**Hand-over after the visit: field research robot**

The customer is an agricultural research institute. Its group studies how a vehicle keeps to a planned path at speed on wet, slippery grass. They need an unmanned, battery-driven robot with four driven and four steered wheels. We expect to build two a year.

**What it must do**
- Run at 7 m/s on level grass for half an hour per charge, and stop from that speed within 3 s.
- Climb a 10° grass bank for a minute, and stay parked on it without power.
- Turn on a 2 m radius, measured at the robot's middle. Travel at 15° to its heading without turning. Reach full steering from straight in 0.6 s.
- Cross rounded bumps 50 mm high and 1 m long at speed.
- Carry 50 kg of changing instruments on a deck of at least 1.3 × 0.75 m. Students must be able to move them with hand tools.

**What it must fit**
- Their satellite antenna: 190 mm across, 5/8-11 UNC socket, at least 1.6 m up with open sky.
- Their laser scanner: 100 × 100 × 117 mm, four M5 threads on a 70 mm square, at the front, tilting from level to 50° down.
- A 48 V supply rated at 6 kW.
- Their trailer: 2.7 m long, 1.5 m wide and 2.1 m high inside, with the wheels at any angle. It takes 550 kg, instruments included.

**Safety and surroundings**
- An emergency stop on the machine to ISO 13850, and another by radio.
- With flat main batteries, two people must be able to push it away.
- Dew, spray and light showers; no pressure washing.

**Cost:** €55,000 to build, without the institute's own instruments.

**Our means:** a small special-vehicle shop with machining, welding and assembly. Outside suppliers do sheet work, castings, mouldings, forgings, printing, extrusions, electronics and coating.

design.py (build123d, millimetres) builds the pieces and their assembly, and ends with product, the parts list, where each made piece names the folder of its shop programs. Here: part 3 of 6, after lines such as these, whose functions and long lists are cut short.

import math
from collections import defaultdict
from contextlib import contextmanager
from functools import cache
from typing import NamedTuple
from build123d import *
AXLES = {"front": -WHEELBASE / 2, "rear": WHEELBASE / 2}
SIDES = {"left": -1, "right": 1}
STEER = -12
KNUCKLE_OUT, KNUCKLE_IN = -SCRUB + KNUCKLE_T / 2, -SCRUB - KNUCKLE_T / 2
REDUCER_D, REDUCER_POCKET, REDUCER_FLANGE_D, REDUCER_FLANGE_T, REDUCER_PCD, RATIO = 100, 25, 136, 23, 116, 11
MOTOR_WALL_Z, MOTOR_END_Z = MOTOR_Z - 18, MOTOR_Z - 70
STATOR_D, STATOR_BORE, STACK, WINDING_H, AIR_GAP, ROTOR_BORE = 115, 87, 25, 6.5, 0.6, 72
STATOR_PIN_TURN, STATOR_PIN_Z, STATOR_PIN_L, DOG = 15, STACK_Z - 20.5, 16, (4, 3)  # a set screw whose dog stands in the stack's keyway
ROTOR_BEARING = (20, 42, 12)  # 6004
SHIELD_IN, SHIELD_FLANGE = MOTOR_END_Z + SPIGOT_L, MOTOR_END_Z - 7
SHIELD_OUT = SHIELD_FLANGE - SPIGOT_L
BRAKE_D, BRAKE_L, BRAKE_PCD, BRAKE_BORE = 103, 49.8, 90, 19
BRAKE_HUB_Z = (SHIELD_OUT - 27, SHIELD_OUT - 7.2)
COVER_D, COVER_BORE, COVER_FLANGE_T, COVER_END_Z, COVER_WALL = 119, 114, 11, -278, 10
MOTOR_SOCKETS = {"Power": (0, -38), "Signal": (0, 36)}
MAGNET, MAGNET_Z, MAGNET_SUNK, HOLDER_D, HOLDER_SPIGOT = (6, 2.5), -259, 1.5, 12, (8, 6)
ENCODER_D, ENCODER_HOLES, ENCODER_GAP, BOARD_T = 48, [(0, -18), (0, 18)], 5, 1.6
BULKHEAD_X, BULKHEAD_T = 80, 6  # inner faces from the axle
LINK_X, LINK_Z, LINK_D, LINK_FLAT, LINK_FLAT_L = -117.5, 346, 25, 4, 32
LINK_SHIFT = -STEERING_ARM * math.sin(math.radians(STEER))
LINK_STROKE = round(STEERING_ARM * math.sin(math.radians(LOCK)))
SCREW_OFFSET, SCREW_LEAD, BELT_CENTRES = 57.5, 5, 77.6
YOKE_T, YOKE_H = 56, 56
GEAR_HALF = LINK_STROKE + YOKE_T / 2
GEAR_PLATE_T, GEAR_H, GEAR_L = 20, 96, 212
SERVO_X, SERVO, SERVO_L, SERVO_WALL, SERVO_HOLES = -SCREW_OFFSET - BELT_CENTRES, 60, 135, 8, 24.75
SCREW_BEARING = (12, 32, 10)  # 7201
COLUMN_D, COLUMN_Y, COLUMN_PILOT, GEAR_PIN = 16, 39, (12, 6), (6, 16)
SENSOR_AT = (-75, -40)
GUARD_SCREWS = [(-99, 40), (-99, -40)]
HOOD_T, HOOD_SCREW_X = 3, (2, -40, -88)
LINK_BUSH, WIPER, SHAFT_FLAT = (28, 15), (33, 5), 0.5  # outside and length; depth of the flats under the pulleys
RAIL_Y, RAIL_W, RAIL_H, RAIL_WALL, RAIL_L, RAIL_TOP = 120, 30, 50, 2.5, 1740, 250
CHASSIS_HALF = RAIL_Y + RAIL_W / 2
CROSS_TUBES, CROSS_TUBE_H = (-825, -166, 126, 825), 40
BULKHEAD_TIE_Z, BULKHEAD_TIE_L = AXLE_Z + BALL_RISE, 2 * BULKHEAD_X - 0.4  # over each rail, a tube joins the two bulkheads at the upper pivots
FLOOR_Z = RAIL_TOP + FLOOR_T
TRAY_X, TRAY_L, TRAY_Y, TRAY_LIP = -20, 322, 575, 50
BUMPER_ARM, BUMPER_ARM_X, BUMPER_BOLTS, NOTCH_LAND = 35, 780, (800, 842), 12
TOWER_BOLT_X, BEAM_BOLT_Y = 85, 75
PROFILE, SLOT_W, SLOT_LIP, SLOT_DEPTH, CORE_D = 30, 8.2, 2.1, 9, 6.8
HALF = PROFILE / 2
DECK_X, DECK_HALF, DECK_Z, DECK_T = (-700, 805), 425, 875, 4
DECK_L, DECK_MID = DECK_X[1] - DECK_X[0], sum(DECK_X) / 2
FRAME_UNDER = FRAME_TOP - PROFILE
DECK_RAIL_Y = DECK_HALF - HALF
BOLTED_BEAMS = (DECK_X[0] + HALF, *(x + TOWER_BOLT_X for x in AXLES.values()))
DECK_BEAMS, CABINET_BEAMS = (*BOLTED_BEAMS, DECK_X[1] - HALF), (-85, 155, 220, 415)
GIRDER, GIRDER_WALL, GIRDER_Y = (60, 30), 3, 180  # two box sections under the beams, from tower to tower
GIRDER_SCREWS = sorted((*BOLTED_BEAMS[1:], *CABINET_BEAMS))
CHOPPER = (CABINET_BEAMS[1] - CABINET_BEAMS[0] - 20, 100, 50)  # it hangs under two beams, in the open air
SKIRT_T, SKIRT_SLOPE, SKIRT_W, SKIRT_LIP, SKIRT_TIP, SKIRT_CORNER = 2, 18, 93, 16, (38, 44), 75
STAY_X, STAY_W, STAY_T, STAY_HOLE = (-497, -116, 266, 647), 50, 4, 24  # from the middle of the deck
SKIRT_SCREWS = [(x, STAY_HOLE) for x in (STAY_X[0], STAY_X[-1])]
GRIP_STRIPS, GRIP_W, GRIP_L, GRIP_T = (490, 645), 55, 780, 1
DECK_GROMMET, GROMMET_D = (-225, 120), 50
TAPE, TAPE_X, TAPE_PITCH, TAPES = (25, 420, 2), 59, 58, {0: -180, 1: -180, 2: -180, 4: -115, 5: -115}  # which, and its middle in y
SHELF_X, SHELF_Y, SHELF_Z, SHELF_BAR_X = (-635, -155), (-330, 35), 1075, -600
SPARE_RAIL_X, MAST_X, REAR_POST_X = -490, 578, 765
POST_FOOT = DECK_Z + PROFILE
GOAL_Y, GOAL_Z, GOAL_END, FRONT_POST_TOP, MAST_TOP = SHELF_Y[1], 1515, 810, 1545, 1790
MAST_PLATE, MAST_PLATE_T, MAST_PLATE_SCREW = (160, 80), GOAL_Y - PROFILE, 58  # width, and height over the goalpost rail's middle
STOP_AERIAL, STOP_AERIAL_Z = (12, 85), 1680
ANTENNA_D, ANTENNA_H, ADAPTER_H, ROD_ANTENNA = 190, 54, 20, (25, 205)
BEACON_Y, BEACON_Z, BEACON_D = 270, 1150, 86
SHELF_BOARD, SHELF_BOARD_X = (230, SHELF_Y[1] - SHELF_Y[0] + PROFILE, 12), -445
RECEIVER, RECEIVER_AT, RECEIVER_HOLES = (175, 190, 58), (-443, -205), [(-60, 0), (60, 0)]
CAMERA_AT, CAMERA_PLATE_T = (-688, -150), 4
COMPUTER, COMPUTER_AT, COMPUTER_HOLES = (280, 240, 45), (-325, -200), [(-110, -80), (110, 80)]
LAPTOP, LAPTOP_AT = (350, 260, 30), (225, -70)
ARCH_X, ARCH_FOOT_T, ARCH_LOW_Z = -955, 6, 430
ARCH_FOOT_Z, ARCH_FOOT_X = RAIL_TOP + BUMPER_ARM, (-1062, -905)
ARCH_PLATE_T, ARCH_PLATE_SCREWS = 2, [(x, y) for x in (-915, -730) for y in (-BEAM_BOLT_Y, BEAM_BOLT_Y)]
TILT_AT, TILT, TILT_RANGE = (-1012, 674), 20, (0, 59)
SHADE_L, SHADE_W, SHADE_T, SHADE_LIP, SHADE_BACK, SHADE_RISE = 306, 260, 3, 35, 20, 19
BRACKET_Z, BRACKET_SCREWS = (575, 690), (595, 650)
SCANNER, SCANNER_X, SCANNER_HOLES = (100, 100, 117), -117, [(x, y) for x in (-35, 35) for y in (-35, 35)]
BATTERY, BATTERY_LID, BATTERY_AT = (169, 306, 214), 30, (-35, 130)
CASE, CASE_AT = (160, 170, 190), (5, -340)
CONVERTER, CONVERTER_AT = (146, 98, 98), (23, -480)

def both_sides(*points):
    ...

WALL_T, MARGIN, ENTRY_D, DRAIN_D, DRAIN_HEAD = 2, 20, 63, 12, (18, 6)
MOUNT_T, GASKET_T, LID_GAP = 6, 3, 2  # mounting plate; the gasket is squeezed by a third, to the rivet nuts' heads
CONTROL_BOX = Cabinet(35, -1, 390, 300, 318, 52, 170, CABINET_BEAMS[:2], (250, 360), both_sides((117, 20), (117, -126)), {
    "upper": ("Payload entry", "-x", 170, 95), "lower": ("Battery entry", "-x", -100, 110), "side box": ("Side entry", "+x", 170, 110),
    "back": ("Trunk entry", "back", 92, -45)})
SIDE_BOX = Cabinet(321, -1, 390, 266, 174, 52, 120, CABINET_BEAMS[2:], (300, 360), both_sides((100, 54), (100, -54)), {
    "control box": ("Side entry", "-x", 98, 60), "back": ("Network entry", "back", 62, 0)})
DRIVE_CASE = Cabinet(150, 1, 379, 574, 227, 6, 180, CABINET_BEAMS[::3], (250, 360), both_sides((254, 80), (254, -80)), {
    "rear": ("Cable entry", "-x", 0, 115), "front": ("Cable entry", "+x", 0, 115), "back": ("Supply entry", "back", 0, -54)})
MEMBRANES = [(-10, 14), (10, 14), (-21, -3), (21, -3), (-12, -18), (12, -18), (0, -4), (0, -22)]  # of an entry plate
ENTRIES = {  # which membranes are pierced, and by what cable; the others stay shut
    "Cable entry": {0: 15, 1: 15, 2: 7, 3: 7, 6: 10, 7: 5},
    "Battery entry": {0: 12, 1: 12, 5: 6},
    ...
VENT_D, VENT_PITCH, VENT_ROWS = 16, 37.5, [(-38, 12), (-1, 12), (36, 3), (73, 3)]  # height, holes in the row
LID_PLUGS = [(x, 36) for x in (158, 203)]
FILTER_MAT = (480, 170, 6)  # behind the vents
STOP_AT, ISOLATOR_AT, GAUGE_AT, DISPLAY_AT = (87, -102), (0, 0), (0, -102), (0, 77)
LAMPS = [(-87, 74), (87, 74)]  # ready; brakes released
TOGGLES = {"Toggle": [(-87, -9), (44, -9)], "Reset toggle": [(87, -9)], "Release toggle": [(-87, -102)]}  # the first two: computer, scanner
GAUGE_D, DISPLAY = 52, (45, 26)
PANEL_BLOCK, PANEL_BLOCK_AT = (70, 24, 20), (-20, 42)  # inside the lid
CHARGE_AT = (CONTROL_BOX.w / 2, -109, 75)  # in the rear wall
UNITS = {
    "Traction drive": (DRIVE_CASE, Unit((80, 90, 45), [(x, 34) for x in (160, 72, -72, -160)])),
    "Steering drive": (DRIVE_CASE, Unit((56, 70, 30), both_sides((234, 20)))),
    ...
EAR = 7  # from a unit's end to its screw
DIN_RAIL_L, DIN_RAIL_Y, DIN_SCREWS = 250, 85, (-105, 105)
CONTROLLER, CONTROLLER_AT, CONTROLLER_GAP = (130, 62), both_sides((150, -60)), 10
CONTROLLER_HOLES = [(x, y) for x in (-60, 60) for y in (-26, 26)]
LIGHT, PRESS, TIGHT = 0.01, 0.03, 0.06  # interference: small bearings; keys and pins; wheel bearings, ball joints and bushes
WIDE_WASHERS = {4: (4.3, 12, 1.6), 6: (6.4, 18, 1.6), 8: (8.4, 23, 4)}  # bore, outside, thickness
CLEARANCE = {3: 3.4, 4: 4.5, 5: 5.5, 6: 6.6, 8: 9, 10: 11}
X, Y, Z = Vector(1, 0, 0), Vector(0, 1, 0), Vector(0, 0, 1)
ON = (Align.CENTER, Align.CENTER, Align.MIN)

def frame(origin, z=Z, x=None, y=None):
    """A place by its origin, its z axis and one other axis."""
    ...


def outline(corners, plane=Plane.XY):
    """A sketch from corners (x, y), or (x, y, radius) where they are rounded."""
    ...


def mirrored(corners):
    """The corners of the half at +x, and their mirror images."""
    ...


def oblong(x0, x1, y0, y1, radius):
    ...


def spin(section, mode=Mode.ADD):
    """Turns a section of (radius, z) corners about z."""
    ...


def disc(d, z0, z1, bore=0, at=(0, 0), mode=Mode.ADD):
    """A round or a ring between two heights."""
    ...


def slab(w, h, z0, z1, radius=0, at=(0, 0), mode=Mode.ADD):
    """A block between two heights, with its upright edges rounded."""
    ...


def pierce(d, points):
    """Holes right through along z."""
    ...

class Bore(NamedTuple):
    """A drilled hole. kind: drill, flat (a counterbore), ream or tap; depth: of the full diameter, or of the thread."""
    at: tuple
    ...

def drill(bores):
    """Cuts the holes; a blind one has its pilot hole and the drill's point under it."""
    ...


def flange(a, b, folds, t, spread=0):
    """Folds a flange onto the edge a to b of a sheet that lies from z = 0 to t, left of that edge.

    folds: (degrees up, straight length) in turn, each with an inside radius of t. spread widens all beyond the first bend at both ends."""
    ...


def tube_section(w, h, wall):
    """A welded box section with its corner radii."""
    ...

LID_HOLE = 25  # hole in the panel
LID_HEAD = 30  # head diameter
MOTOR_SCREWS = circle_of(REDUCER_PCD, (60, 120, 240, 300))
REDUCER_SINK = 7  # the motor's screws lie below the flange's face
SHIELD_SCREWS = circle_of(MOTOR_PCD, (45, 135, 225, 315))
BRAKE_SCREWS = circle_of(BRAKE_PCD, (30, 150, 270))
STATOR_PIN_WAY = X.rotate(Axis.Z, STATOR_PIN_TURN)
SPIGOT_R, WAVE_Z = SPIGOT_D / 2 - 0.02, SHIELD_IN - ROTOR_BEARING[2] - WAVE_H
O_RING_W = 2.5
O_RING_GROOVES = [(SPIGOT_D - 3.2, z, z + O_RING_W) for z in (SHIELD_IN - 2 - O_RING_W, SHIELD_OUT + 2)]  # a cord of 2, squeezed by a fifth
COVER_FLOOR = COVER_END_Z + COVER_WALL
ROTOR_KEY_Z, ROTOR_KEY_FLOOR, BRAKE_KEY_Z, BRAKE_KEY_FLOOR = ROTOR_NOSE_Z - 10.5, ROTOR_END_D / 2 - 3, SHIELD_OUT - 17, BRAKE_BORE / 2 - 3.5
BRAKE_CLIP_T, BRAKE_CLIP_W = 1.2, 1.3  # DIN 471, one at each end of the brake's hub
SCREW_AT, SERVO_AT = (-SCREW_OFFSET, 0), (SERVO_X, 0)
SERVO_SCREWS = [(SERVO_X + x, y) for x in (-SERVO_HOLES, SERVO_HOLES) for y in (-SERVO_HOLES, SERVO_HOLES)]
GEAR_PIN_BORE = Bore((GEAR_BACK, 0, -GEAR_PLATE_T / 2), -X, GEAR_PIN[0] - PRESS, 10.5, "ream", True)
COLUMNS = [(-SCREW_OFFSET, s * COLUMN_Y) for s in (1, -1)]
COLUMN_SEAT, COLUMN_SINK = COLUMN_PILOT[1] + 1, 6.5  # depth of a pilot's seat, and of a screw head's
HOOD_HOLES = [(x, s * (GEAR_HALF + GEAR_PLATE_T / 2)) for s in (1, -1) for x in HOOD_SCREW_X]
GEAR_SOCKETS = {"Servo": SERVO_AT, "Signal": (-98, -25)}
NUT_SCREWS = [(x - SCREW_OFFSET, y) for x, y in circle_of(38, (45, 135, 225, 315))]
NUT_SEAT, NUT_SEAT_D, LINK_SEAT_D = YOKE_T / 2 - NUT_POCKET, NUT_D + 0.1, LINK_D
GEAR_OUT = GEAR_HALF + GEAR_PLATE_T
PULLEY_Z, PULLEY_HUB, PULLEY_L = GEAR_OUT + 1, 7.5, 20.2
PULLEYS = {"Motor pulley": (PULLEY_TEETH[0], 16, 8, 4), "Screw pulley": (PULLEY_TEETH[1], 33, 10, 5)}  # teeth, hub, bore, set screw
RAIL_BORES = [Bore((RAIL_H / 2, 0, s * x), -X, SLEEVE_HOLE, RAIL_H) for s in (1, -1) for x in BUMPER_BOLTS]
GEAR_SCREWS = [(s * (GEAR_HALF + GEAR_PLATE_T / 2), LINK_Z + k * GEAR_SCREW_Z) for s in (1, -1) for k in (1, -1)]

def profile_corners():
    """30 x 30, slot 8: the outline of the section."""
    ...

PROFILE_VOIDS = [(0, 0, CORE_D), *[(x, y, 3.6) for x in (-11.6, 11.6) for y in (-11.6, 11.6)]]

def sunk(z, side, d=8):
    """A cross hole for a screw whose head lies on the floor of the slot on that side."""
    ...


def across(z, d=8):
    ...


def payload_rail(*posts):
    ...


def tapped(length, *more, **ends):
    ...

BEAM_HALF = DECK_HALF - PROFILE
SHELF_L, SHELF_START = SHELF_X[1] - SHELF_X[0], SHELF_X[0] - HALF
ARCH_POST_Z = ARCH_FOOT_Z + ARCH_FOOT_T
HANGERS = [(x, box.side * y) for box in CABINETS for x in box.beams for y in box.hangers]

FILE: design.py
MEMBERS = {  # length, holes
    "Deck rail": (DECK_L, [b for x in DECK_BEAMS + CABINET_BEAMS for b in sunk(x - DECK_X[0], X)]),
    "Deck beam": tapped(2 * BEAM_HALF, across(BEAM_HALF - BEAM_BOLT_Y), across(BEAM_HALF + BEAM_BOLT_Y)),
    "Cabinet beam": tapped(2 * BEAM_HALF, *[across(BEAM_HALF + y, 6) for y in sorted({y for _, y in HANGERS})]),
    "Shelf front rail": payload_rail(*SHELF_Y),
    "Shelf rear rail": payload_rail(*SHELF_Y, BEACON_Y),
    "Spare rail": payload_rail(),
    "Mast rail": payload_rail(0),
    "Rear post rail": payload_rail(GOAL_Y),
    "Shelf post": tapped(SHELF_Z - PROFILE - POST_FOOT),
    "Shelf outer side": (SHELF_L + PROFILE, sunk(HALF, X) + sunk(SHELF_L + HALF, X) + sunk(SHELF_BAR_X - SHELF_START, Y)),
    "Shelf inner side": tapped(SHELF_L, sunk(HALF, X), sunk(SHELF_BAR_X - SHELF_START, -Y), start=0),
    "Shelf bar": tapped(SHELF_Y[1] - SHELF_Y[0] - PROFILE),
    "Front post": tapped(FRONT_POST_TOP - POST_FOOT, sunk(SHELF_Z - HALF - POST_FOOT, X), sunk(GOAL_Z - POST_FOOT, -X), end=16),
    "Rear post": tapped(GOAL_Z - HALF - POST_FOOT),
    "Mast": tapped(MAST_TOP - POST_FOOT, sunk(GOAL_Z - POST_FOOT, -Y, 6), sunk(GOAL_Z - PROFILE - POST_FOOT, -Y, 6)),
    "Goalpost rail": tapped(GOAL_END - SHELF_X[1] - HALF, sunk(REAR_POST_X - SHELF_X[1] - HALF, X), end=0),
    "Mast brace": (REAR_POST_X - MAST_X, []),
    "Arch post": tapped(FRAME_UNDER - PROFILE - ARCH_POST_Z, sunk(ARCH_LOW_Z - ARCH_POST_Z, -X)),
    "Arch top rail": (DECK_X[0] + PROFILE - ARCH_X + HALF, sunk(HALF, X) + across(BOLTED_BEAMS[0] - ARCH_X + HALF)),
    "Arch low rail": tapped(AXLES["front"] - BULKHEAD_X - BULKHEAD_T - ARCH_X - HALF),
}


def make_member(name):
    length, bores = MEMBERS[name]
    with BuildPart() as member:
        extrude(outline(profile_corners()), length)
        for x, y, d in PROFILE_VOIDS:
            pierce(d, [(x, y)])
        drill(bores)
    return member.part


GIRDER_X = (GIRDER_SCREWS[0] - HALF, GIRDER_SCREWS[-1] + HALF)
GIRDER_BORES = [Bore((s * GIRDER[0] / 2, 0, x), -s * X, d, GIRDER_WALL) for s, d in ((1, CLEARANCE[6]), (-1, 12)) for x in GIRDER_SCREWS]


def make_deck_girder():
    """x points up; its screws go in through the wider holes underneath."""
    with BuildPart() as girder:
        extrude(Plane.XY.offset(GIRDER_X[0]) * tube_section(*GIRDER, GIRDER_WALL), GIRDER_X[1] - GIRDER_X[0])
        drill(GIRDER_BORES)
    return girder.part


MAST_PLATE_SCREWS = both_sides((MAST_PLATE_SCREW, 0))


def make_mast_plate():
    """A gusset between mast and goalpost rail; its origin is where they cross."""
    w, high = MAST_PLATE
    with BuildPart() as plate:
        extrude(outline(mirrored([(HALF, -3 * HALF, 2), (HALF, -HALF, 2), (w / 2, -HALF, 2), (w / 2, HALF + 3, 4), (HALF, high, 4)])), MAST_PLATE_T)
        pierce(CLEARANCE[6], [(0, 0), (0, -PROFILE), (0, MAST_PLATE_SCREW), *MAST_PLATE_SCREWS])
    return plate.part


def make_end_cap():
    with BuildPart() as cap:
        slab(PROFILE, PROFILE, 0, 3, 2)
        disc(CORE_D - 0.6, -7, 0)
        for z in (-6, -4, -2):
            disc(CORE_D + 0.03, z, z + 0.8)  # ribs
    return cap.part


GUSSET_WALL, GUSSETS = 4.5, {"Small gusset": (28, 18), "Large gusset": (58, 42)}  # leg, and corner to its screws


def make_gusset(leg, screw):
    """Its legs lie along x and z."""
    with BuildPart() as gusset:
        extrude(outline([(0, 0), (leg, 0), (leg, GUSSET_WALL), (GUSSET_WALL, leg), (0, leg)], Plane.XZ), 14, both=True)
        slab(leg, 23, GUSSET_WALL, leg, at=(GUSSET_WALL + leg / 2, 0), mode=Mode.SUBTRACT)
        drill([Bore((screw, 0, 0), Z, CLEARANCE[6], GUSSET_WALL), Bore((0, 0, screw), X, CLEARANCE[6], GUSSET_WALL)])
    return gusset.part


def make_cable_tie():
    with BuildPart() as tie:
        slab(PROFILE + 2.6, PROFILE + 2.6, 0, 4.8, 3.3)
        slab(6, 6, -1, 5.8, at=(HALF + 3.5, -HALF - 0.6))
        slab(100, 1.3, 0, 4.8, at=(HALF + 50, -HALF - 0.65))
        slab(PROFILE, PROFILE, -1, 6, 2, mode=Mode.SUBTRACT)
    return tie.part


# ---------------------------------------------------------------- deck

PAYLOAD_RAILS = {"Shelf front rail": SHELF_X[0], "Spare rail": SPARE_RAIL_X, "Shelf rear rail": SHELF_X[1], "Mast rail": MAST_X, "Rear post rail": REAR_POST_X}


def cabinet_place(box):
    return frame((box.x, box.side * (box.lid_y - box.deep), FRAME_UNDER - box.top), box.side * Y, y=Z)


def hanger_points(box):
    """Where a cabinet's roof is screwed to the beams, in its own frame."""
    return [(box.side * (box.x - x), box.top, y - box.lid_y + box.deep) for x in box.beams for y in box.hangers]


def spot(place, point):
    return (place * Pos(point)).position


COMPUTER_SCREWS = [(COMPUTER_AT[0] + x, COMPUTER_AT[1] + y) for x, y in COMPUTER_HOLES]


def make_deck_plate():
    with BuildPart() as plate:
        extrude(outline(oblong(*DECK_X, -DECK_HALF, DECK_HALF, 3)), DECK_T)
        pierce(CLEARANCE[6], [*[(x, s * DECK_RAIL_Y) for x in PAYLOAD_RAILS.values() for s in (1, -1)], *HANGERS, *COMPUTER_SCREWS])
        pierce(CLEARANCE[8], [(x, s * BEAM_BOLT_Y) for x in BOLTED_BEAMS for s in (1, -1)])
        pierce(GROMMET_D, [DECK_GROMMET])
    return plate.part


CHOPPER_EARS = both_sides(((CABINET_BEAMS[1] - CABINET_BEAMS[0]) / 2, 0))


def make_brake_chopper():
    """A ribbed case on a base plate with two ears."""
    w, h, high = CHOPPER
    with BuildPart() as case:
        slab(w + 40, h, 0, 3, 3)
        slab(w, h, 3, high, 3)
        with Locations((0, 0, high - 14)), GridLocations(0, 12, 1, 7):
            Box(w, 7, 14, align=ON, mode=Mode.SUBTRACT)
        pierce(CLEARANCE[6], CHOPPER_EARS)
    return case.part


def make_grip_strip():
    with BuildPart() as strip:
        slab(GRIP_W, GRIP_L, 0, GRIP_T, 3)
    return strip.part


def make_hook_tape():
    with BuildPart() as tape:
        slab(*TAPE[:2], 0, TAPE[2])
    return tape.part


def make_skirt():
    """Its sloping face lies from z = 0 up, and y runs down the slope."""
    half = [(DECK_L / 2, 0), (DECK_L / 2 + SKIRT_TIP[0], SKIRT_TIP[1]), (DECK_L / 2 - SKIRT_CORNER, SKIRT_W)]
    tip, corner = Vector(half[1]), Vector(half[2])
    cut = (corner - tip).normalized()
    lip = [(SKIRT_SLOPE - 90, SKIRT_LIP)]
    with BuildPart() as skirt:
        extrude(outline(mirrored(half)), SKIRT_T)
        flange(corner - X * 2, (2 - corner.X, corner.Y), lip, SKIRT_T)
        a, b = tip + cut * 3, corner - cut * 3
        flange(a, b, lip, SKIRT_T)
        flange((-b.X, b.Y), (-a.X, a.Y), lip, SKIRT_T)
        pierce(CLEARANCE[4], SKIRT_SCREWS)
    return skirt.part


STAY_FLAT = 29  # under the deck rail, up to the bend


def skirt_place():
    """The skirt's frame in that of a stay, whose bend starts at its origin."""
    return Pos(0, 0, -STAY_T) * Rot(-SKIRT_SLOPE, 0, 0) * Pos(0, 0, 2 * STAY_T)


def make_skirt_stay():
    with BuildPart() as stay:
        slab(STAY_W, STAY_FLAT, 0, STAY_T, at=(0, -STAY_FLAT / 2))
        flange((STAY_W / 2, 0), (-STAY_W / 2, 0), [(-SKIRT_SLOPE, SKIRT_W - 15)], STAY_T)
        pierce(CLEARANCE[6], [(0, -HALF - 2)])
        drill(stay_bores())
    return stay.part

def stay_bores():
    return [Bore(spot(skirt_place(), (0, STAY_HOLE, 0)), -Z.rotate(Axis.X, -SKIRT_SLOPE), 4, STAY_T, "tap")]


# ---------------------------------------------------------------- cabinets

def entry_places(box):
    """The cable entries, each with z pointing out of the cabinet."""
    walls = {"-x": lambda a, b: frame((-box.w / 2, a, b), -X, y=Y), "+x": lambda a, b: frame((box.w / 2, a, b), X, y=Y), "back": lambda a,
             b: frame((a, b, 0), -Z, y=Y)}
    return {name: walls[wall](a, b) for name, (_, wall, a, b) in box.entries.items()}


def lid_screws(box):
    """At the corners, and in the middle of each side that is longer than 250."""
    x, y = (box.w - MARGIN) / 2, (box.h - MARGIN) / 2
    return both_sides((x, y), (x, -y)) + ([(0, y), (0, -y)] if box.w > 250 else []) + (both_sides((x, 0)) if box.h > 250 else [])


def unit_places(unit):
    return [Pos(point) * Rot(0, 0, unit.turn) for point in unit.places]


def ear_points(unit):
    return [(0, s * (unit.size[1] / 2 + EAR)) for s in (1, -1)]


def charge_place():
    return frame(CHARGE_AT, X, y=Y)


def cabinet_bores(box):
    """For the clinch studs."""
    return [Bore((*p, 0), Z, 6, WALL_T) for p in box.studs]


def front_bores(box):
    """For the rivet nuts."""
    return [Bore((*p, 0), Z, 6, WALL_T) for p in lid_screws(box)]


def mounting_bores(box):
    taps = [(spot(place, ear), 4) for home, unit in UNITS.values() if home == box for place in unit_places(unit) for ear in ear_points(unit)]
    if box == CONTROL_BOX:
        taps += [(Vector(x, DIN_RAIL_Y), 4) for x in DIN_SCREWS]
    if box == DRIVE_CASE:
        taps += [(Vector(at) + hole, 3) for at in CONTROLLER_AT for hole in CONTROLLER_HOLES]
    return [Bore(tuple(at), Z, d, MOUNT_T, "tap") for at, d in taps]


def opening(box, z0, z1):
    slab(box.w - 2 * MARGIN, box.h - 2 * MARGIN, z0, z1, 3, mode=Mode.SUBTRACT)


def make_mounting_plate(box):
    """It carries the units, spreads their heat, and passes through the lid's opening."""
    with BuildPart() as plate:
        slab(box.w - 2 * MARGIN - 2, box.h - 2 * MARGIN - 2, 0, MOUNT_T, 4)
        pierce(ENTRY_D + 3, [box.entries["back"][2:]])
        pierce(CLEARANCE[6], box.studs)
        drill(mounting_bores(box))
    return plate.part


def make_gasket(box):
    """As cut; the lid squeezes it against the front."""
    with BuildPart() as gasket:
        slab(box.w - 1, box.h - 1, 0, GASKET_T, 3)
        opening(box, 0, GASKET_T)
        pierce(9.5, lid_screws(box))
    return gasket.part


def make_cabinet(box):
    """Back and sides; roof, floor and front are welded on, with tight seams."""
    t = WALL_T
    w, low, high = box.w / 2 - 2 * t, t - box.h / 2, box.top - t
    with BuildPart() as cabinet:
        slab(2 * w, high - low, 0, t, at=(0, (low + high) / 2))
        flange((w, low), (w, high), [(90, box.deep - 3 * t)], t)
        flange((-w, high), (-w, low), [(90, box.deep - 3 * t)], t)
        with Locations(*entry_places(box).values()):
            Cylinder(ENTRY_D / 2, 2 * t, mode=Mode.SUBTRACT)
        if box == CONTROL_BOX:
            with Locations(charge_place()):
                Cylinder(22.3 / 2, 2 * t, mode=Mode.SUBTRACT)
        drill(cabinet_bores(box))
    return cabinet.part


def make_cabinet_front(box):
    """The flat frame that the lid seals on, all round."""
    with BuildPart() as front:
        slab(box.w, box.h + box.header, 0, WALL_T, at=(0, box.header / 2))
        opening(box, 0, WALL_T)
        drill(front_bores(box))
    return front.part


def roof_bores(box):
    """For the clinch nuts."""
    return [Bore((x, z, 0), Z, 8.7, WALL_T) for x, _, z in hanger_points(box)]


def drain_point(box):
    return 0, box.deep / 2


def floor_bores(box):
    """For the breather drain."""
    return [Bore((*drain_point(box), 0), Z, DRAIN_D, WALL_T)]


def make_cabinet_end(box, bores):
    with BuildPart() as end:
        extrude(outline(mirrored([(box.w / 2, 0, 2 * WALL_T), (box.w / 2, box.deep - WALL_T)])), WALL_T)
        drill(bores)
    return end.part


def lid_blank(box):
    slab(box.w, box.h, 0, WALL_T, 3)
    pierce(CLEARANCE[4], lid_screws(box))


def make_control_panel():
    with BuildPart() as lid:
        lid_blank(CONTROL_BOX)
        pierce(22.3, [STOP_AT, ISOLATOR_AT])  # IEC 60947-5-1 panel holes
        pierce(16.3, LAMPS)
        pierce(12.3, [point for points in TOGGLES.values() for point in points])
        pierce(GAUGE_D + 0.2, [GAUGE_AT])
        slab(DISPLAY[0] + 0.2, DISPLAY[1] + 0.2, 0, WALL_T, at=DISPLAY_AT, mode=Mode.SUBTRACT)
    return lid.part


def make_side_box_lid():
    with BuildPart() as lid:
        lid_blank(SIDE_BOX)
    return lid.part


def make_perforated_lid():
    first = -5.5 * VENT_PITCH
    with BuildPart() as lid:
        lid_blank(DRIVE_CASE)
        pierce(VENT_D, [(first + k * VENT_PITCH, y) for y, count in VENT_ROWS for k in range(count)])
        pierce(LID_HOLE, LID_PLUGS)
    return lid.part


def make_filter_mat():
    with BuildPart() as mat:
        slab(*FILTER_MAT[:2], 0, FILTER_MAT[2], 5)
        pierce(LID_HEAD, LID_PLUGS)
    return mat.part


def make_cable_entry(name):
    r = ENTRY_D / 2
    with BuildPart() as entry:
        spin([(0, -WALL_T - 3), (r - 0.5, -WALL_T - 3), (r + 0.7, -WALL_T), (r, -WALL_T), (r, 0), (r + 3, 0), (r + 3, 1.5), (0, 1.5)])
        for k, d in ENTRIES[name].items():
            pierce(d, [MEMBRANES[k]])
    return entry.part


def make_unit(name):
    """A ribbed case on a base plate with two ears."""
    unit = UNITS[name][1]
    w, h, high = unit.size
    with BuildPart() as case:
        slab(w, h + 4 * EAR - 2, 0, 3, 3)
        slab(w, h, 3, high, 3)
        for s in (1, -1):
            for z in range(8, int(high) - 6, 8):
                slab(4, h, z, z + 3, at=(s * w / 2, 0), mode=Mode.SUBTRACT)
        pierce(CLEARANCE[4], ear_points(unit))
        if name == "Isolator":
            slab(SPINDLE, SPINDLE, high, CONTROL_BOX.deep - WALL_T - MOUNT_T - 5)  # its shaft reaches the coupling on the lid
    return case.part


def make_axle_controller():
    # Its case is vented, so it gets a conformal coating
    with BuildPart() as board:
        slab(*CONTROLLER, 0, BOARD_T, 3)
        pierce(3.2, CONTROLLER_HOLES)
    return board.part


def make_din_rail():
    """Top hat rail 35 x 7.5, EN 60715."""
    with BuildPart() as rail:
        extrude(outline([(-13.5, 0), (13.5, 0), (13.5, 6.5), (17.5, 6.5), (17.5, 7.5), (12.5, 7.5), (12.5, 1), (-12.5, 1), (-12.5, 7.5), (-17.5, 7.5), (-17.5, 6.5),
                         (-13.5, 6.5)], Plane.YZ), DIN_RAIL_L / 2, both=True)
        pierce(CLEARANCE[4], [(x, 0) for x in DIN_SCREWS])
    return rail.part


RAIL_UNITS = {  # place along the rail, width
    "Safety relay": (-101, 45), "Converter 24 V": (-46, 63), "Converter 12 V": (7, 40), "Release converter": (44, 32), "Fuse holder": (75, 27), "Terminal strip": (106, 32)}


def make_rail_unit(width):
    """A case whose foot clips on the top hat rail."""
    half = [(17.5, 7.5), (17.5, 6.5), (16.8, 6.5), (18, 4), (19.5, 4), (19.5, 7.5), (50, 7.5), (50, 65), (35, 65), (35, 95)]
    with BuildPart() as case:
        extrude(outline([*half[1:], *[(-y, z) for y, z in half[:0:-1]], (-17.5, 7.6), (17.5, 7.6)], Plane.YZ), width / 2, both=True)
    return case.part


# Panel devices stand on the lid's outer face, z = 0

def make_stop_body():
    with BuildPart() as body:
        spin([(0, -25), (9.5, -25), (10.5, -21), (10, -21), (10, -13), (11, -13), (11, 0), (14.75, 0), (14.75, 11), (5, 11), (5, 6), (7, 6), (7, 2), (0, 2)])
    return body.part


def make_stop_contacts():
    """They snap over the barb on the button's body."""
    with BuildPart() as block:
        slab(30, 38, -47, -15, 2)
        spin([(0, -25), (10.5, -25), (10.5, -21), (10, -21), (10, -15), (0, -15)], Mode.SUBTRACT)
    return block.part


def make_charging_socket():
    with BuildPart() as socket:
        spin([(0, -30), (10, -30), (10, -12), (11, -12), (11, 0), (15, 0), (15, 3, 1), (0, 3)])
    return socket.part


def make_stop_head():
    with BuildPart() as head:
        spin([(0, 2), (7, 2), (7, 6), (5, 6), (5, 11), (10, 11), (10, 20), (20, 24), (20, 37, 6), (0, 39)])
    return head.part


SPINDLE = 8


def make_isolator_coupling():
    """It goes into the lid from behind; its funnel takes the isolator's shaft as the lid goes on."""
    with BuildPart() as body:
        spin([(9, -24), (15, -24, 2), (15, -WALL_T), (11, -WALL_T), (11, 13), (0, 13), (0, -15)])
        slab(SPINDLE, SPINDLE, 13, 26)
        slab(SPINDLE + 0.4, SPINDLE + 0.4, -24, -6, mode=Mode.SUBTRACT)
    return body.part


def make_panel_block():
    with BuildPart() as block:
        slab(*PANEL_BLOCK[:2], 0, PANEL_BLOCK[2], 2)
    return block.part


def make_isolator_handle():
    with BuildPart() as handle:
        disc(18, 14, 40)
        slab(12, 42, 34, 54, 5)
        slab(SPINDLE - TIGHT, SPINDLE - TIGHT, 14, 26, mode=Mode.SUBTRACT)
    return handle.part


def make_lamp():
    with BuildPart() as lamp:
        spin([(0, -36), (7.5, -36), (7.5, -23), (8, -23), (8, 0), (10, 0), (10, 9, 3), (0, 9)])
    return lamp.part


def make_toggle():
    with BuildPart() as toggle:
        spin([(0, -28), (5.5, -28), (5.5, -10), (6, -10), (6, 0), (8.5, 0), (8.5, 3), (5, 5), (2, 9), (3, 24, 2), (0, 24)])
    return toggle.part


def make_gauge():
    r = GAUGE_D / 2
    with BuildPart() as gauge:
        spin([(0, -40), (r - 2, -40), (r - 2, -14), (r, -14), (r, 0), (r + 2.5, 0), (r + 2.5, 7, 2), (r - 3, 7), (r - 4, 4), (0, 4)])
        slab(2, 20, 4, 5, at=(0, 6))
    return gauge.part


def make_display():
    w, h = DISPLAY
    with BuildPart() as display:
        slab(w + 5, h + 5, 0, 3, 2)
        slab(w - 7, h - 9, 2.5, 3, mode=Mode.SUBTRACT)
        slab(w, h, -22, 0)
        slab(w - 3, h - 3, -22, -2, mode=Mode.SUBTRACT)
        for s in (1, -1):
            extrude(outline([(s * w / 2, -WALL_T), (s * (w / 2 + 0.6), -WALL_T), (s * w / 2, -8)], Plane.XZ), 5, both=True)
    return display.part


# ---------------------------------------------------------------- batteries and payload

TERMINALS, TERMINAL_H = {pole: (BATTERY[0] / 2 - 28, s * 110) for pole, s in (("+", 1), ("-", -1))}, 12
TERMINAL_BORES = [Bore((*p, BATTERY[2] + TERMINAL_H), -Z, 8, 14, "tap") for p in TERMINALS.values()]


def make_battery():
    w, h, high = BATTERY
    seam = high - BATTERY_LID
    with BuildPart() as battery:
        slab(w, h, 0, seam - 2, 5)
        slab(w - 3, h - 3, seam - 2, seam, 3.5)
        slab(w, h, seam, high, 5)
        for point in TERMINALS.values():
            disc(18, high, high + TERMINAL_H, at=point)
        drill(TERMINAL_BORES)
    return battery.part


def make_terminal_boot():
    # The cable's lug and its bolt lie under it and aren't drawn
    with BuildPart() as boot:
        spin([(8.7, 0), (12, 0), (12, TERMINAL_H + 3, 2), (7.5, TERMINAL_H + 3), (7.5, TERMINAL_H), (8.7, TERMINAL_H)])
    return boot.part


TERMINAL_FUSE_H = 22


def make_terminal_fuse():
    """Its cover comes down over the post; the post's top is its origin."""
    with BuildPart() as fuse:
        spin([(0, -10), (4, -10), (4, 0), (9.5, 0), (9.5, 1 - TERMINAL_H), (14, 1 - TERMINAL_H), (14, TERMINAL_FUSE_H, 3), (0, TERMINAL_FUSE_H)])
    return fuse.part


def feet(points, d=6):
    """Threaded inserts in a unit's underside."""
    return [Bore((*p, 0), Z, d, 12, "tap") for p in points]


TRAY_FEET = feet([(-50, 0), (50, 0)])


def make_payload_battery():
    w, h, high = CASE
    with BuildPart() as case:
        slab(w - 6, h - 6, 0, high - 32, 6)
        slab(w, h, high - 32, high - 12, 6)
        slab(90, 22, high - 12, high, 5)
        slab(66, 22, high - 12, high - 5, mode=Mode.SUBTRACT)
        for s in (1, -1):
            disc(16, high - 12, high - 2, at=(s * 60, 55))
        drill(TRAY_FEET)
    return case.part


def make_payload_converter():
    w, h, high = CONVERTER
    with BuildPart() as case:
        slab(w, h, 0, high, 4)
        fillet(case.edges().group_by(Axis.Z)[-1], 2)
        drill(TRAY_FEET)
    return case.part


def make_computer():
    w, h, high = COMPUTER
    with BuildPart() as case:
        slab(w, h, 0, high, 4)
        for y in range(10, h // 2 - 10, 12):
            slab(w - 30, 6, high - 5, high, at=(0, y), mode=Mode.SUBTRACT)
        drill(feet(COMPUTER_HOLES) + COMPUTER_TOP)
    return case.part


INTERFACE, INTERFACE_AT = (160, 90, 60), (-5, -60)
COMPUTER_TOP = [Bore((INTERFACE_AT[0] + s * (INTERFACE[0] / 2 + EAR), INTERFACE_AT[1], COMPUTER[2]), -Z, 4, 8, "tap") for s in (1, -1)]


def make_interface_box():
    w, h, high = INTERFACE
    with BuildPart() as case:
        slab(w + 4 * EAR, h, 0, 3, 3)
        slab(w, h, 3, high, 4)
        pierce(CLEARANCE[4], [(s * (w / 2 + EAR), 0) for s in (1, -1)])
        with Locations(*[frame((x, -h / 2, high / 2), -Y) for x in (-55, -20, 20, 55)]):
            Cylinder(9, 10, align=ON)  # round sockets
    return case.part


def make_laptop():
    w, h, high = LAPTOP
    with BuildPart() as laptop:
        slab(w, h, 0, high - 10, 10)
        slab(w - 6, h - 6, high - 10, high - 8, 8)
    return laptop.part


def make_laptop_lid():
    w, h, high = LAPTOP
    with BuildPart() as lid:
        slab(w, h, high - 8, high, 10)
        fillet(lid.edges().group_by(Axis.Z)[-1], 3)
    return lid.part


SHELF_MID = sum(SHELF_Y) / 2
BOARD_SCREWS = [(x, y - SHELF_MID) for x in (-100, 100) for y in SHELF_Y]
RECEIVER_SCREWS = [(RECEIVER_AT[0] + x - SHELF_BOARD_X, RECEIVER_AT[1] + y - SHELF_MID) for x, y in RECEIVER_HOLES]
SHELF_BORES = [Bore((*p, 0), Z, CLEARANCE[6], SHELF_BOARD[2]) for p in BOARD_SCREWS + RECEIVER_SCREWS]


def make_shelf_board():
    with BuildPart() as board:
        slab(*SHELF_BOARD[:2], 0, SHELF_BOARD[2], 4)
        drill(SHELF_BORES)
    return board.part


def make_receiver():
    w, h, high = RECEIVER
    with BuildPart() as case:
        extrude(outline(oblong(-w / 2, w / 2, 0, high, 8), Plane.XZ), h / 2, both=True)
        extrude(outline(oblong(6 - w / 2, w / 2 - 6, 6, high - 6, 4), Plane.XZ.offset(h / 2)), -3, mode=Mode.SUBTRACT)
        with Locations(*[frame((x, 3 - h / 2, high / 2), -Y) for x in (-62, -42, 32, 50, 68)]):
            Cylinder(5, 2.5, align=ON)  # keys
        drill(feet(RECEIVER_HOLES))
    return case.part


def make_receiver_display():
    with BuildPart() as display:
        extrude(outline(oblong(-24, 14, RECEIVER[2] / 2 - 9, RECEIVER[2] / 2 + 11, 1), Plane.XZ.offset(RECEIVER[1] / 2 - 3)), 2)
    return display.part


def make_camera_plate():
    reach = SHELF_BAR_X - CAMERA_AT[0]
    with BuildPart() as plate:
        extrude(outline(oblong(-18, reach + HALF, -18, 18, 5)), CAMERA_PLATE_T)
        pierce(CLEARANCE[6], [(0, 0), (reach, 0)])
    return plate.part


def make_camera():
    with BuildPart() as camera:
        slab(36, 42, 0, 40, 3)
        with Locations(frame((-18, 0, 20), -X)):
            Cylinder(14, 10, align=ON)
        drill(feet([(0, 0)]))
    return camera.part


def make_antenna_adapter():
    """An M8 stud below, the surveyor's 5/8-11 UNC stud above."""
    with BuildPart() as adapter:
        spin([(0, -16), (4, -16), (4, 0), (14, 0), (14, 8), (20, ADAPTER_H), (7.94, ADAPTER_H), (7.94, ADAPTER_H + 12), (0, ADAPTER_H + 12)])
    return adapter.part


def make_antenna():
    r = ANTENNA_D / 2 - 3
    with BuildPart() as antenna:
        spin([(7.94, 0), (40, 0), (r - 4, 5, 10), (r, 16), (r, 34), (r - 8, 46, 20), (35, ANTENNA_H, 200), (0, ANTENNA_H), (0, 14), (7.94, 14)])
    return antenna.part


def make_antenna_ring():
    r = ANTENNA_D / 2
    with BuildPart() as ring:
        spin([(r - 3, 16), (r, 16, 2), (r, 34, 2), (r - 3, 34)])
    return ring.part


def make_rod_antenna():
    d, high = ROD_ANTENNA
    with BuildPart() as antenna:
        spin([(0, -13), (4, -13), (4, 0), (d / 2 + 2, 0), (d / 2 + 2, 18), (d / 2, 20), (d / 2, high, 4), (0, high)])
    return antenna.part


def make_modem():
    """Its base plate lies on the mast; y points up."""
    with BuildPart() as modem:
        slab(30, 95, 0, 3, 3, (0, 37.5))
        slab(38, 72, 3, 26, 3, (0, 48))
        pierce(CLEARANCE[6], [(0, 0)])
    return modem.part


def make_stop_aerial():
    """Its bracket lies on the mast; x points up."""
    d, high = STOP_AERIAL
    with BuildPart() as aerial:
        slab(36, 24, 0, 3, 3, (6, 0))
        slab(3, 16, 3, 24, at=(22.5, 0))
        with Locations(frame((12, 0, 14), X)):
            Cylinder(4, 12, align=ON)
        with Locations(frame((24, 0, 14), X)):
            Cylinder(d / 2, high, align=ON)
        pierce(CLEARANCE[6], [(0, 0)])
    return aerial.part


POLE_L, POLE_D = BEACON_Z - POST_FOOT, 25
POLE_BORES = [Bore((0, 0, 0), Z, 8, 22, "tap", True), Bore((0, 0, POLE_L), -Z, 8, 18, "tap", True)]


def make_beacon_pole():
    with BuildPart() as pole:
        disc(POLE_D, 0, POLE_L)
        drill(POLE_BORES)
    return pole.part


def make_beacon_base():
    with BuildPart() as base:
        spin([(0, -15), (4, -15), (4, 0), (33, 0, 8), (37, 68), (BEACON_D / 2, 70), (BEACON_D / 2, 76), (0, 76)])
    return base.part


def make_beacon_lens():
    r = BEACON_D / 2
    with BuildPart() as lens:
        spin([(r, 76), (r - 4, 138, 20), (0, 138), (0, 135), (r - 7, 135, 17), (r - 3, 76)])
    return lens.part


# ---------------------------------------------------------------- arch and scanner

def make_arch_plate():
    with BuildPart() as plate:
        extrude(outline(oblong(ARCH_X - HALF, DECK_X[0] - 2, -BEAM_BOLT_Y - HALF, BEAM_BOLT_Y + HALF, 3)), ARCH_PLATE_T)
        pierce(CLEARANCE[6], ARCH_PLATE_SCREWS)
    return plate.part


def make_arch_foot():
    with BuildPart() as foot:
        extrude(outline(oblong(*[x - ARCH_X for x in ARCH_FOOT_X], -RAIL_Y - BUMPER_ARM / 2, RAIL_Y + BUMPER_ARM / 2, 4)), ARCH_FOOT_T)
        pierce(CLEARANCE[8], [(0, s * y) for s in (1, -1) for y in (BEAM_BOLT_Y, RAIL_Y)])
    return foot.part


BRACKET_HALF, BRACKET_REACH = SHADE_W / 2 - SHADE_T, ARCH_X - HALF - TILT_AT[0]


def make_scanner_bracket():
    """Its web lies on the posts, on z = 0; y is the height over the floor."""
    half, (low, high) = BRACKET_HALF - 2 * SHADE_T, BRACKET_Z
    with BuildPart() as bracket:
        slab(2 * half, high - low, 0, SHADE_T, at=(0, (low + high) / 2))
        flange((half, low), (half, high), [(90, BRACKET_REACH + 14)], SHADE_T)
        flange((-half, high), (-half, low), [(90, BRACKET_REACH + 14)], SHADE_T)
        ear = [(low, -1), (low, 24, 5), (TILT_AT[1] - 30, BRACKET_REACH + 13, 20), (TILT_AT[1] + 13, BRACKET_REACH + 13, 12), (TILT_AT[1] + 13, 20), (high, 17),
               (high, -1)]
        extrude(outline(ear, Plane.YZ), SHADE_W, both=True, mode=Mode.INTERSECT)
        pierce(CLEARANCE[6], [(s * BEAM_BOLT_Y, y) for s in (1, -1) for y in BRACKET_SCREWS])
        with Locations(frame((0, TILT_AT[1], BRACKET_REACH), X)):
            Cylinder(4.15, SHADE_W, mode=Mode.SUBTRACT)
    return bracket.part


def make_scanner_hood():
    """Upside down, with its top on z = 0; the pivot lies over the origin."""
    half, front = SHADE_W / 2 - 2 * SHADE_T, SHADE_BACK - SHADE_L
    lip = [(90, SHADE_LIP - 2 * SHADE_T)]
    with BuildPart() as hood:
        slab(SHADE_L, 2 * half, 0, SHADE_T, at=(SHADE_BACK - SHADE_L / 2, 0))
        flange((front, -half), (SHADE_BACK, -half), lip, SHADE_T)
        flange((SHADE_BACK, half), (front, half), lip, SHADE_T)
        pierce(CLEARANCE[5], [(SCANNER_X + x, y) for x, y in SCANNER_HOLES])
        drill(HOOD_PIVOTS)
    return hood.part


HOOD_PIVOTS = [Bore((0, s * SHADE_W / 2, SHADE_RISE), -s * Y, 8.3, SHADE_T) for s in (1, -1)]


def make_scanner():
    """It hangs from z = 0, with its optics next to the hood and its plugs at the rear."""
    w, h, high = SCANNER
    with BuildPart() as scanner:
        slab(w, h, 0, 14, 8)
        spin([(0, 14), (38, 14), (45, 52), (0, 52)])
        slab(w, h, 52, high, 8)
        with Locations(*[frame((w / 2 - 12, y, high), Z) for y in (-20, 20)]):
            Cylinder(7.5, 30, align=ON)
        drill(feet(SCANNER_HOLES, 5))
    return scanner.part


# ---------------------------------------------------------------- assembly, in the order in which it goes together

PLACES, BODIES, JOINS, ORDER, BENCH = defaultdict(list), defaultdict(list), [], [], []
JOINTS, LOOPS, COUPLES, STOPS, BUFFERS, SPRINGS, DRIVES, TYRES = [], [], [], [], [], [], [], []
HUBS, GEARS, PLUGS, CLIPS = {}, {}, {}, {}
FLIP = Rot(180, 0, 0)
FORWARD = -X.rotate(Axis.Z, STEER)


def heading(place, way):
    return spot(place, way) - place.position


def copy(name, place, body):
    PLACES[name].append(place)
    label = f"{name}-{len(PLACES[name])}"
    BODIES[body].append(label)
    return label


def step(copies, way, travel, **more):
    steps = BENCH[-1] if BENCH else ORDER
    steps.append({"put": copies, **({"from": way, "travel": travel} if steps and not {"in_place", "path"} & set(more) else {}), **more})


def join(how, label, *others):
    JOINS.extend([label, other, how] for other in others)


def fit(name, place, body="frame", way=Z, travel=80, **more):
    """Puts one copy in, from `way` in its own frame."""
    label = copy(name, place, body)
    step([label], heading(place, way), travel, **more)
    return label


def fit_all(name, places, body="frame", way=Z, travel=80, **more):
    return [fit(name, place, body, way, travel, **more) for place in places]


def fit_unit(parts, place, way=Z, travel=80):
    """Puts in the parts of one bought unit, {name: body}."""
    labels = [copy(name, place, body) for name, body in parts.items()]
    step(labels, heading(place, way), travel)
    return labels


@contextmanager
def group(name, way, travel, **more):
    """What is fitted inside is built on the bench, and then goes in as one."""
    BENCH.append([])
    yield
    steps = BENCH.pop()
    ORDER.append({"group": name, "steps": steps})
    step(["@" + name], way, travel, **more)


def screws(d, length, places, body="frame", head="Cap", **more):
    # A screw without a lock nut gets threadlocker
    return fit_all(f"{head} screw M{d}x{length}", places, body, travel=length + 2, **more)


def washered(d, length, places, **more):
    fit_all(f"Wide washer M{d}", places, travel=10)
    screws(d, length, [place * Pos(0, 0, WIDE_WASHERS[d][2]) for place in places], **more)


def bolt(d, length, place, grip, body="frame", head="Cap", **more):
    """A screw with a lock nut at the far side of the grip."""
    label = screws(d, length, [place], body, head)[0]
    fit(f"Lock nut M{d}", place * Pos(0, 0, -grip) * FLIP, body, travel=length - grip + 2, **more)
    return label


def over(place, points, z, up=True):
    """Places for screws at those points of a face that looks along +z, or along -z."""
    return [place * Pos(*p, z) * (Location() if up else FLIP) for p in points]


def hammer_nuts(faces):
    """A nut in the slot under each face; its z points out of the profile and its x along the slot."""
    for face in faces:
        fit("Hammer nut", face * Pos(0, 0, -SLOT_LIP), travel=10, turn={"at": face.position, "axis": heading(face, Z), "angle": 90})


def member(name, start, along, x, way, travel=60):
    label = copy(name, frame(start, along, x), "frame")
    step([label], way, travel)
    return label


def core_screw(at, side):
    """An M8 screw through a member whose middle is `at`, from that side, into the core of the next one."""
    screws(8, 40, [frame(Vector(at) + side * (HALF - SLOT_DEPTH), side)])


def gusset(name, corner, a, b, legs=2):
    """A gusset between two members, with its legs along a and b; so many of them are screwed down."""
    reach = GUSSETS[name][1]
    faces = [frame(Vector(corner) + a * reach, b, a), frame(Vector(corner) + b * reach, a, b)][:legs]
    hammer_nuts(faces)
    fit(name, frame(corner, b, a), way=X + Z, travel=20)
    screws(6, 12, [face * Pos(0, 0, GUSSET_WALL) for face in faces])


def hinge(name, on, moves, at, axis, **more):
    JOINTS.append({"name": name, "type": "hinge", "on": on, "moves": moves, "at": at, "axis": axis, **more})


def bearing(name, place, outer, inner, way):
    return fit_unit({f"{name} outer ring": outer, f"{name} inner ring": inner}, place, way)


def key_place(shaft, floor, z):
    return shaft * frame((floor, 0, z), X, Z)


def fit_sleeves(name, tube, place, bores):
    join("weld", tube, *fit_all(name, [place * frame(bore.at, bore.along) for bore in bores], way=-Z, travel=60))


def build_chassis():
    z = RAIL_TOP - RAIL_H / 2
    with group("chassis", Z, 100):
        rails = [fit("Chassis rail", frame((0, -RAIL_Y, z), X, Z))]
        tubes = fit_all("Cross tube", [frame((x, 0, z), Y, Z) for x in CROSS_TUBES[1:-1]])
        rails.append(fit("Chassis rail", frame((0, RAIL_Y, z), X, Z), way=-Y))
        for rail, place in zip(rails, PLACES["Chassis rail"]):
            fit_sleeves("Rail sleeve", rail, place, RAIL_BORES)
        for axle in AXLES.values():
            out = math.copysign(1, axle)
            plates = [frame((axle + s * (BULKHEAD_X + BULKHEAD_T / 2) - BULKHEAD_T / 2, 0, 0), X, Y) for s in (-out, out)]
            bulkheads = fit_all("Bulkhead", plates, way=out * Z, travel=400)
            for bulkhead in bulkheads:
                join("weld", bulkhead, *rails)
            for tie in fit_all("Bulkhead tie", [frame((axle, s * RAIL_Y, BULKHEAD_TIE_Z), X, Z) for s in SIDES.values()], way=X):
                join("weld", tie, *bulkheads)
        tubes += fit_all("Cross tube", [frame((x, 0, z), Y, Z) for x in (CROSS_TUBES[0], CROSS_TUBES[-1])], way=X)
        for tube in tubes:
            join("weld", tube, *rails)
        for axle in AXLES.values():
            join("weld", fit("Tower pad", Pos(axle, 0, RAIL_TOP), travel=220), *rails)
        floor = fit("Floor", Pos(0, 0, RAIL_TOP), travel=220)
        join("weld", floor, *rails)
        trays = [fit("Side tray", frame((TRAY_X, s * CHASSIS_HALF, FLOOR_Z), -Z, y=s * Y), way=Y) for s in SIDES.values()]
        for tray, rail in zip(trays, rails):
            join("weld", tray, rail, floor)
        join("weld", fit("Battery pan", Pos(*BATTERY_AT, FLOOR_Z)), floor, *trays)
    for rail, side in zip(rails, SIDES.values()):
        for s in (1, -1):
            join("press", fit("Rail plug", frame((s * RAIL_L / 2, side * RAIL_Y, z), s * X, Z), travel=20), rail)

def build_steering(axle):
    gear = GEARS[axle] = frame((AXLES[axle] + LINK_X, 0, LINK_Z), -Y, X)
    link, screw, rotor = f"{axle} centre link", f"{axle} ball screw", f"{axle} steering rotor"
    shifted = gear * Pos(0, 0, -LINK_SHIFT)
    idle, driven = gear * Pos(0, 0, -GEAR_HALF), gear * Pos(0, 0, GEAR_HALF) * FLIP
    servo = gear * Pos(*SERVO_AT, GEAR_OUT - SERVO_WALL)

    sockets = {name: idle * Pos(*at, -GEAR_PLATE_T) * frame((0, 0, 0), -Z, Y) for name, at in GEAR_SOCKETS.items()}

    def end_plate(name, place):
        plate = fit(name, place)
        join("press", plate, fit("Link bush", place * Pos(0, 0, -LINK_BUSH[1])), fit("Wiper", place * Pos(0, 0, WIPER[1] - GEAR_PLATE_T) * FLIP, travel=15))
        return plate, bearing("Screw bearing", place * Pos(*SCREW_AT, -SCREW_BEARING[2]), "frame", screw, Z)

    def column_screws(place):
        screws(6, 20, over(place, COLUMNS, COLUMN_SINK - GEAR_PLATE_T, False))

    with group(f"{axle} steering gear", Z, 200, path=[X * -10, Z * 200]):
        idle_plate, idle_rings = end_plate("Idle plate", idle)
        for name, place in sockets.items():
            fit(f"{name} socket", place, travel=25)
        fit_all("Gear column", over(gear, COLUMNS, 0), travel=20)
        column_screws(idle)
        with group(f"{axle} yoke", heading(gear, Z), 160):
            yoke = fit("Yoke", shifted, link)
            join("glue", fit("Link magnet", shifted * frame((SENSOR_AT[0], -YOKE_H / 2, 0), -Y), link, travel=10), yoke)
            spindle, nut = copy("Ball screw", gear * Pos(SCREW_AT), screw), copy("Ball nut", shifted * Pos(*SCREW_AT, NUT_SEAT), link)
            step([spindle, nut], heading(gear, Z), 130)
            screws(5, 20, over(shifted, NUT_SCREWS, NUT_SEAT + 10), link)
            fit("Centre link", shifted, link, travel=260)
            screws(8, 35, [shifted * frame((0, YOKE_H / 2, 0), Y)], link)
        fit("Link sensor", gear * Pos(SENSOR_AT), way=-Y, travel=30)
        with group(f"{axle} steering motor", heading(gear, Z), 160):
            driven_plate, driven_rings = end_plate("Driven plate", driven)
            join("press", driven_plate, driven_rings[0], fit("Gear pin", driven * frame(Vector(GEAR_PIN_BORE.at) - X * (GEAR_PIN[1] - BULKHEAD_T), X), travel=20))
            motor = fit_unit({"Steering motor": "frame", "Steering rotor": rotor}, servo, -Z, 60)
            washered(4, 16, over(gear, SERVO_SCREWS, GEAR_OUT))
        join("press", spindle, idle_rings[1], driven_rings[1])
        column_screws(driven)
        fit("Bearing adjuster", idle * Pos(*SCREW_AT, -SCREW_BEARING[2]), way=-Z, travel=20)  # set to 4 N m, a preload of 500 N
        fit("Adjuster nut", over(idle, [SCREW_AT], -GEAR_PLATE_T, False)[0], travel=10)
        screws(4, 25, over(gear, [SENSOR_AT], GEAR_OUT) + over(gear, [SENSOR_AT], -GEAR_OUT, False))
        pulleys = []
        for (name, (teeth, hub, bore, d)), at, body in zip(PULLEYS.items(), (SERVO_AT, SCREW_AT), (rotor, screw)):
            place = gear * Pos(*at, PULLEY_Z) * Rot(0, 0, 90)
            pulleys.append(fit(name, place, body, travel=30))
            fit(f"Set screw M{d}x{SET_SCREWS[d]}", place * frame((bore / 2 - SHAFT_FLAT + SET_SCREWS[d], 0, PULLEY_HUB / 2), X), body, travel=15)
        belt = fit("Belt", gear * Pos(0, 0, PULLEY_Z + (PULLEY_HUB + PULLEY_L) / 2), in_place="wound")  # endless, slipped on with the motor slid in
        fit("Belt guard", gear * Pos(0, 0, GEAR_OUT), travel=30)
        screws(4, 12, over(gear, GUARD_SCREWS, GEAR_OUT + 4))
        for s in (1, -1):
            hood = gear * frame((0, s * (GEAR_H / 2 + HOOD_T), 0), -s * Y, X)
            fit("Steering hood", hood, way=-Z, travel=60)
            screws(6, 12, over(hood, HOOD_HOLES, 0, False), head="Button")
    screws(8, 20, [frame((AXLES[axle] - BULKHEAD_X, y, z), X) for y, z in GEAR_SCREWS])
    for name, place in sockets.items():
        PLUGS[axle, name] = place
        fit(f"{name} plug", place, travel=15)

    name, ends = f"{axle} steering", [-LINK_STROKE - LINK_SHIFT, LINK_STROKE - LINK_SHIFT]
    JOINTS.append({"name": name, "type": "slide", "on": "frame", "moves": link, "at": gear.position, "axis": Y, "range": ends})
    STOPS.extend({"joint": name, "at": at, "between": [yoke, plate]} for at, plate in zip(ends, (driven_plate, idle_plate)))
    hinge(screw, "frame", screw, spot(gear, SCREW_AT), Y)
    hinge(rotor, "frame", rotor, spot(gear, SERVO_AT), Y)
    COUPLES.append({"follows": screw, "drive": name, "ratio": -360 / SCREW_LEAD, "between": [spindle, nut], "unit": True})
    COUPLES.append({"follows": rotor, "drive": screw, "between": pulleys, "belt": belt})
    DRIVES.append({"joint": name, "by": motor, "rated": 2000, "peak": 5000, "speed": 100, "brake": True})  # 0.8 and 2 N m, belt 2.5 to 1, lead 5, 80%


SET_SCREWS = {4: 5, 5: 10}


def build_motor(corner, hub, turned, axis):
    knuckle, rotor = f"{corner} knuckle", f"{corner} rotor"
    with group(f"{corner} drive", heading(hub, -Z), 60):
        housing = fit("Motor housing", hub, knuckle)
        front = bearing("Rotor bearing", hub * Pos(0, 0, MOTOR_WALL_Z), knuckle, rotor, -Z)
        stator = fit_unit({"Stator": knuckle, "Stator windings": knuckle}, hub, -Z)[0]
        fit("Stator pin", hub * frame(STATOR_PIN_WAY * (STATOR_D / 2 - 1.8 + STATOR_PIN_L) + Z * STATOR_PIN_Z, STATOR_PIN_WAY), knuckle, travel=20)
        with group(f"{corner} rotor", heading(hub, -Z), 110):
            shaft = fit("Rotor shaft", hub, rotor)
            ring = fit("Magnet ring", hub, rotor, -Z, 120)
            keys = [fit("Rotor key", key_place(hub, ROTOR_KEY_FLOOR, ROTOR_KEY_Z), rotor, travel=10)]
            holder = fit("Magnet holder", hub, rotor, -Z, 10)
            join("glue", fit("Encoder magnet", hub * Pos(0, 0, MAGNET_Z), rotor, -Z, 10), holder)
        with group(f"{corner} end shield", heading(hub, -Z), 90):
            shield = fit("End shield", hub, knuckle)
            fit("Wave washer", hub * Pos(0, 0, WAVE_Z), knuckle, travel=30)
            rear = bearing("Rotor bearing", hub * Pos(0, 0, SHIELD_IN - ROTOR_BEARING[2]), knuckle, rotor, Z)
            for (_, z, _), way in zip(O_RING_GROOVES, (Z, -Z)):
                join("press", fit("Shield O-ring", hub * Pos(0, 0, z + O_RING_W / 2), knuckle, way, 10), shield)  # stretched into its groove
        clips = [fit("Brake circlip", hub * Pos(0, 0, BRAKE_HUB_Z[1]), rotor, -Z, 70)]
        keys.append(fit("Brake key", key_place(hub, BRAKE_KEY_FLOOR, BRAKE_KEY_Z), rotor, path=[heading(hub, X * 10), heading(hub, Z * -70)]))
        brake_hub = fit_unit({"Brake": knuckle, "Brake disc": rotor}, hub, -Z, 70)[1]
        clips.append(fit("Brake circlip", hub * Pos(0, 0, BRAKE_HUB_Z[0] - BRAKE_CLIP_T), rotor, -Z, 50))
        screws(5, 60, over(hub, BRAKE_SCREWS, SHIELD_OUT - BRAKE_L, False), knuckle)
        with group(f"{corner} motor cover", heading(hub, -Z), 80):
            fit("Motor cover", hub, knuckle)
            for name, at in MOTOR_SOCKETS.items():
                PLUGS[corner, name] = hub * frame((*at, COVER_END_Z), -Z, X * math.copysign(1, heading(hub, X).X))
                fit(f"{name} socket", PLUGS[corner, name], knuckle, travel=25)
            fit_all("Encoder spacer", over(hub, ENCODER_HOLES, COVER_FLOOR), knuckle)
            fit("Encoder board", hub * Pos(0, 0, COVER_FLOOR + ENCODER_GAP), knuckle)
            screws(3, 12, over(hub, ENCODER_HOLES, COVER_FLOOR + ENCODER_GAP + BOARD_T), knuckle)
        screws(5, 25, over(hub, SHIELD_SCREWS, SHIELD_FLANGE - COVER_FLANGE_T, False), knuckle)
        case, sun, carrier = copy("Reducer", hub, knuckle), copy("Reducer input", hub, rotor), copy("Reducer output", turned, f"{corner} wheel")
        step([case, sun, carrier], heading(hub, Z), 40)  # both faces of its flange get liquid gasket
        screws(6, 25, over(hub, MOTOR_SCREWS, KNUCKLE_IN - REDUCER_SINK), knuckle)
    join("glue", stator, housing)
    join("glue", shaft, ring, holder)
    join("press", shaft, front[1], rear[1], brake_hub, *keys)
    join("snap", shaft, *clips)
    join("press", front[0], housing)
    hinge(rotor, knuckle, rotor, hub.position, axis)
    COUPLES.append({"follows": rotor, "drive": f"{corner} wheel", "ratio": RATIO, "between": [sun, carrier], "unit": True})
    DRIVES.append({"joint": f"{corner} wheel", "by": [stator, ring], "rated": 44, "peak": 124, "speed": 1740, "brake": True})  # 4.3 and 12 N m, 11 to 1, 94%
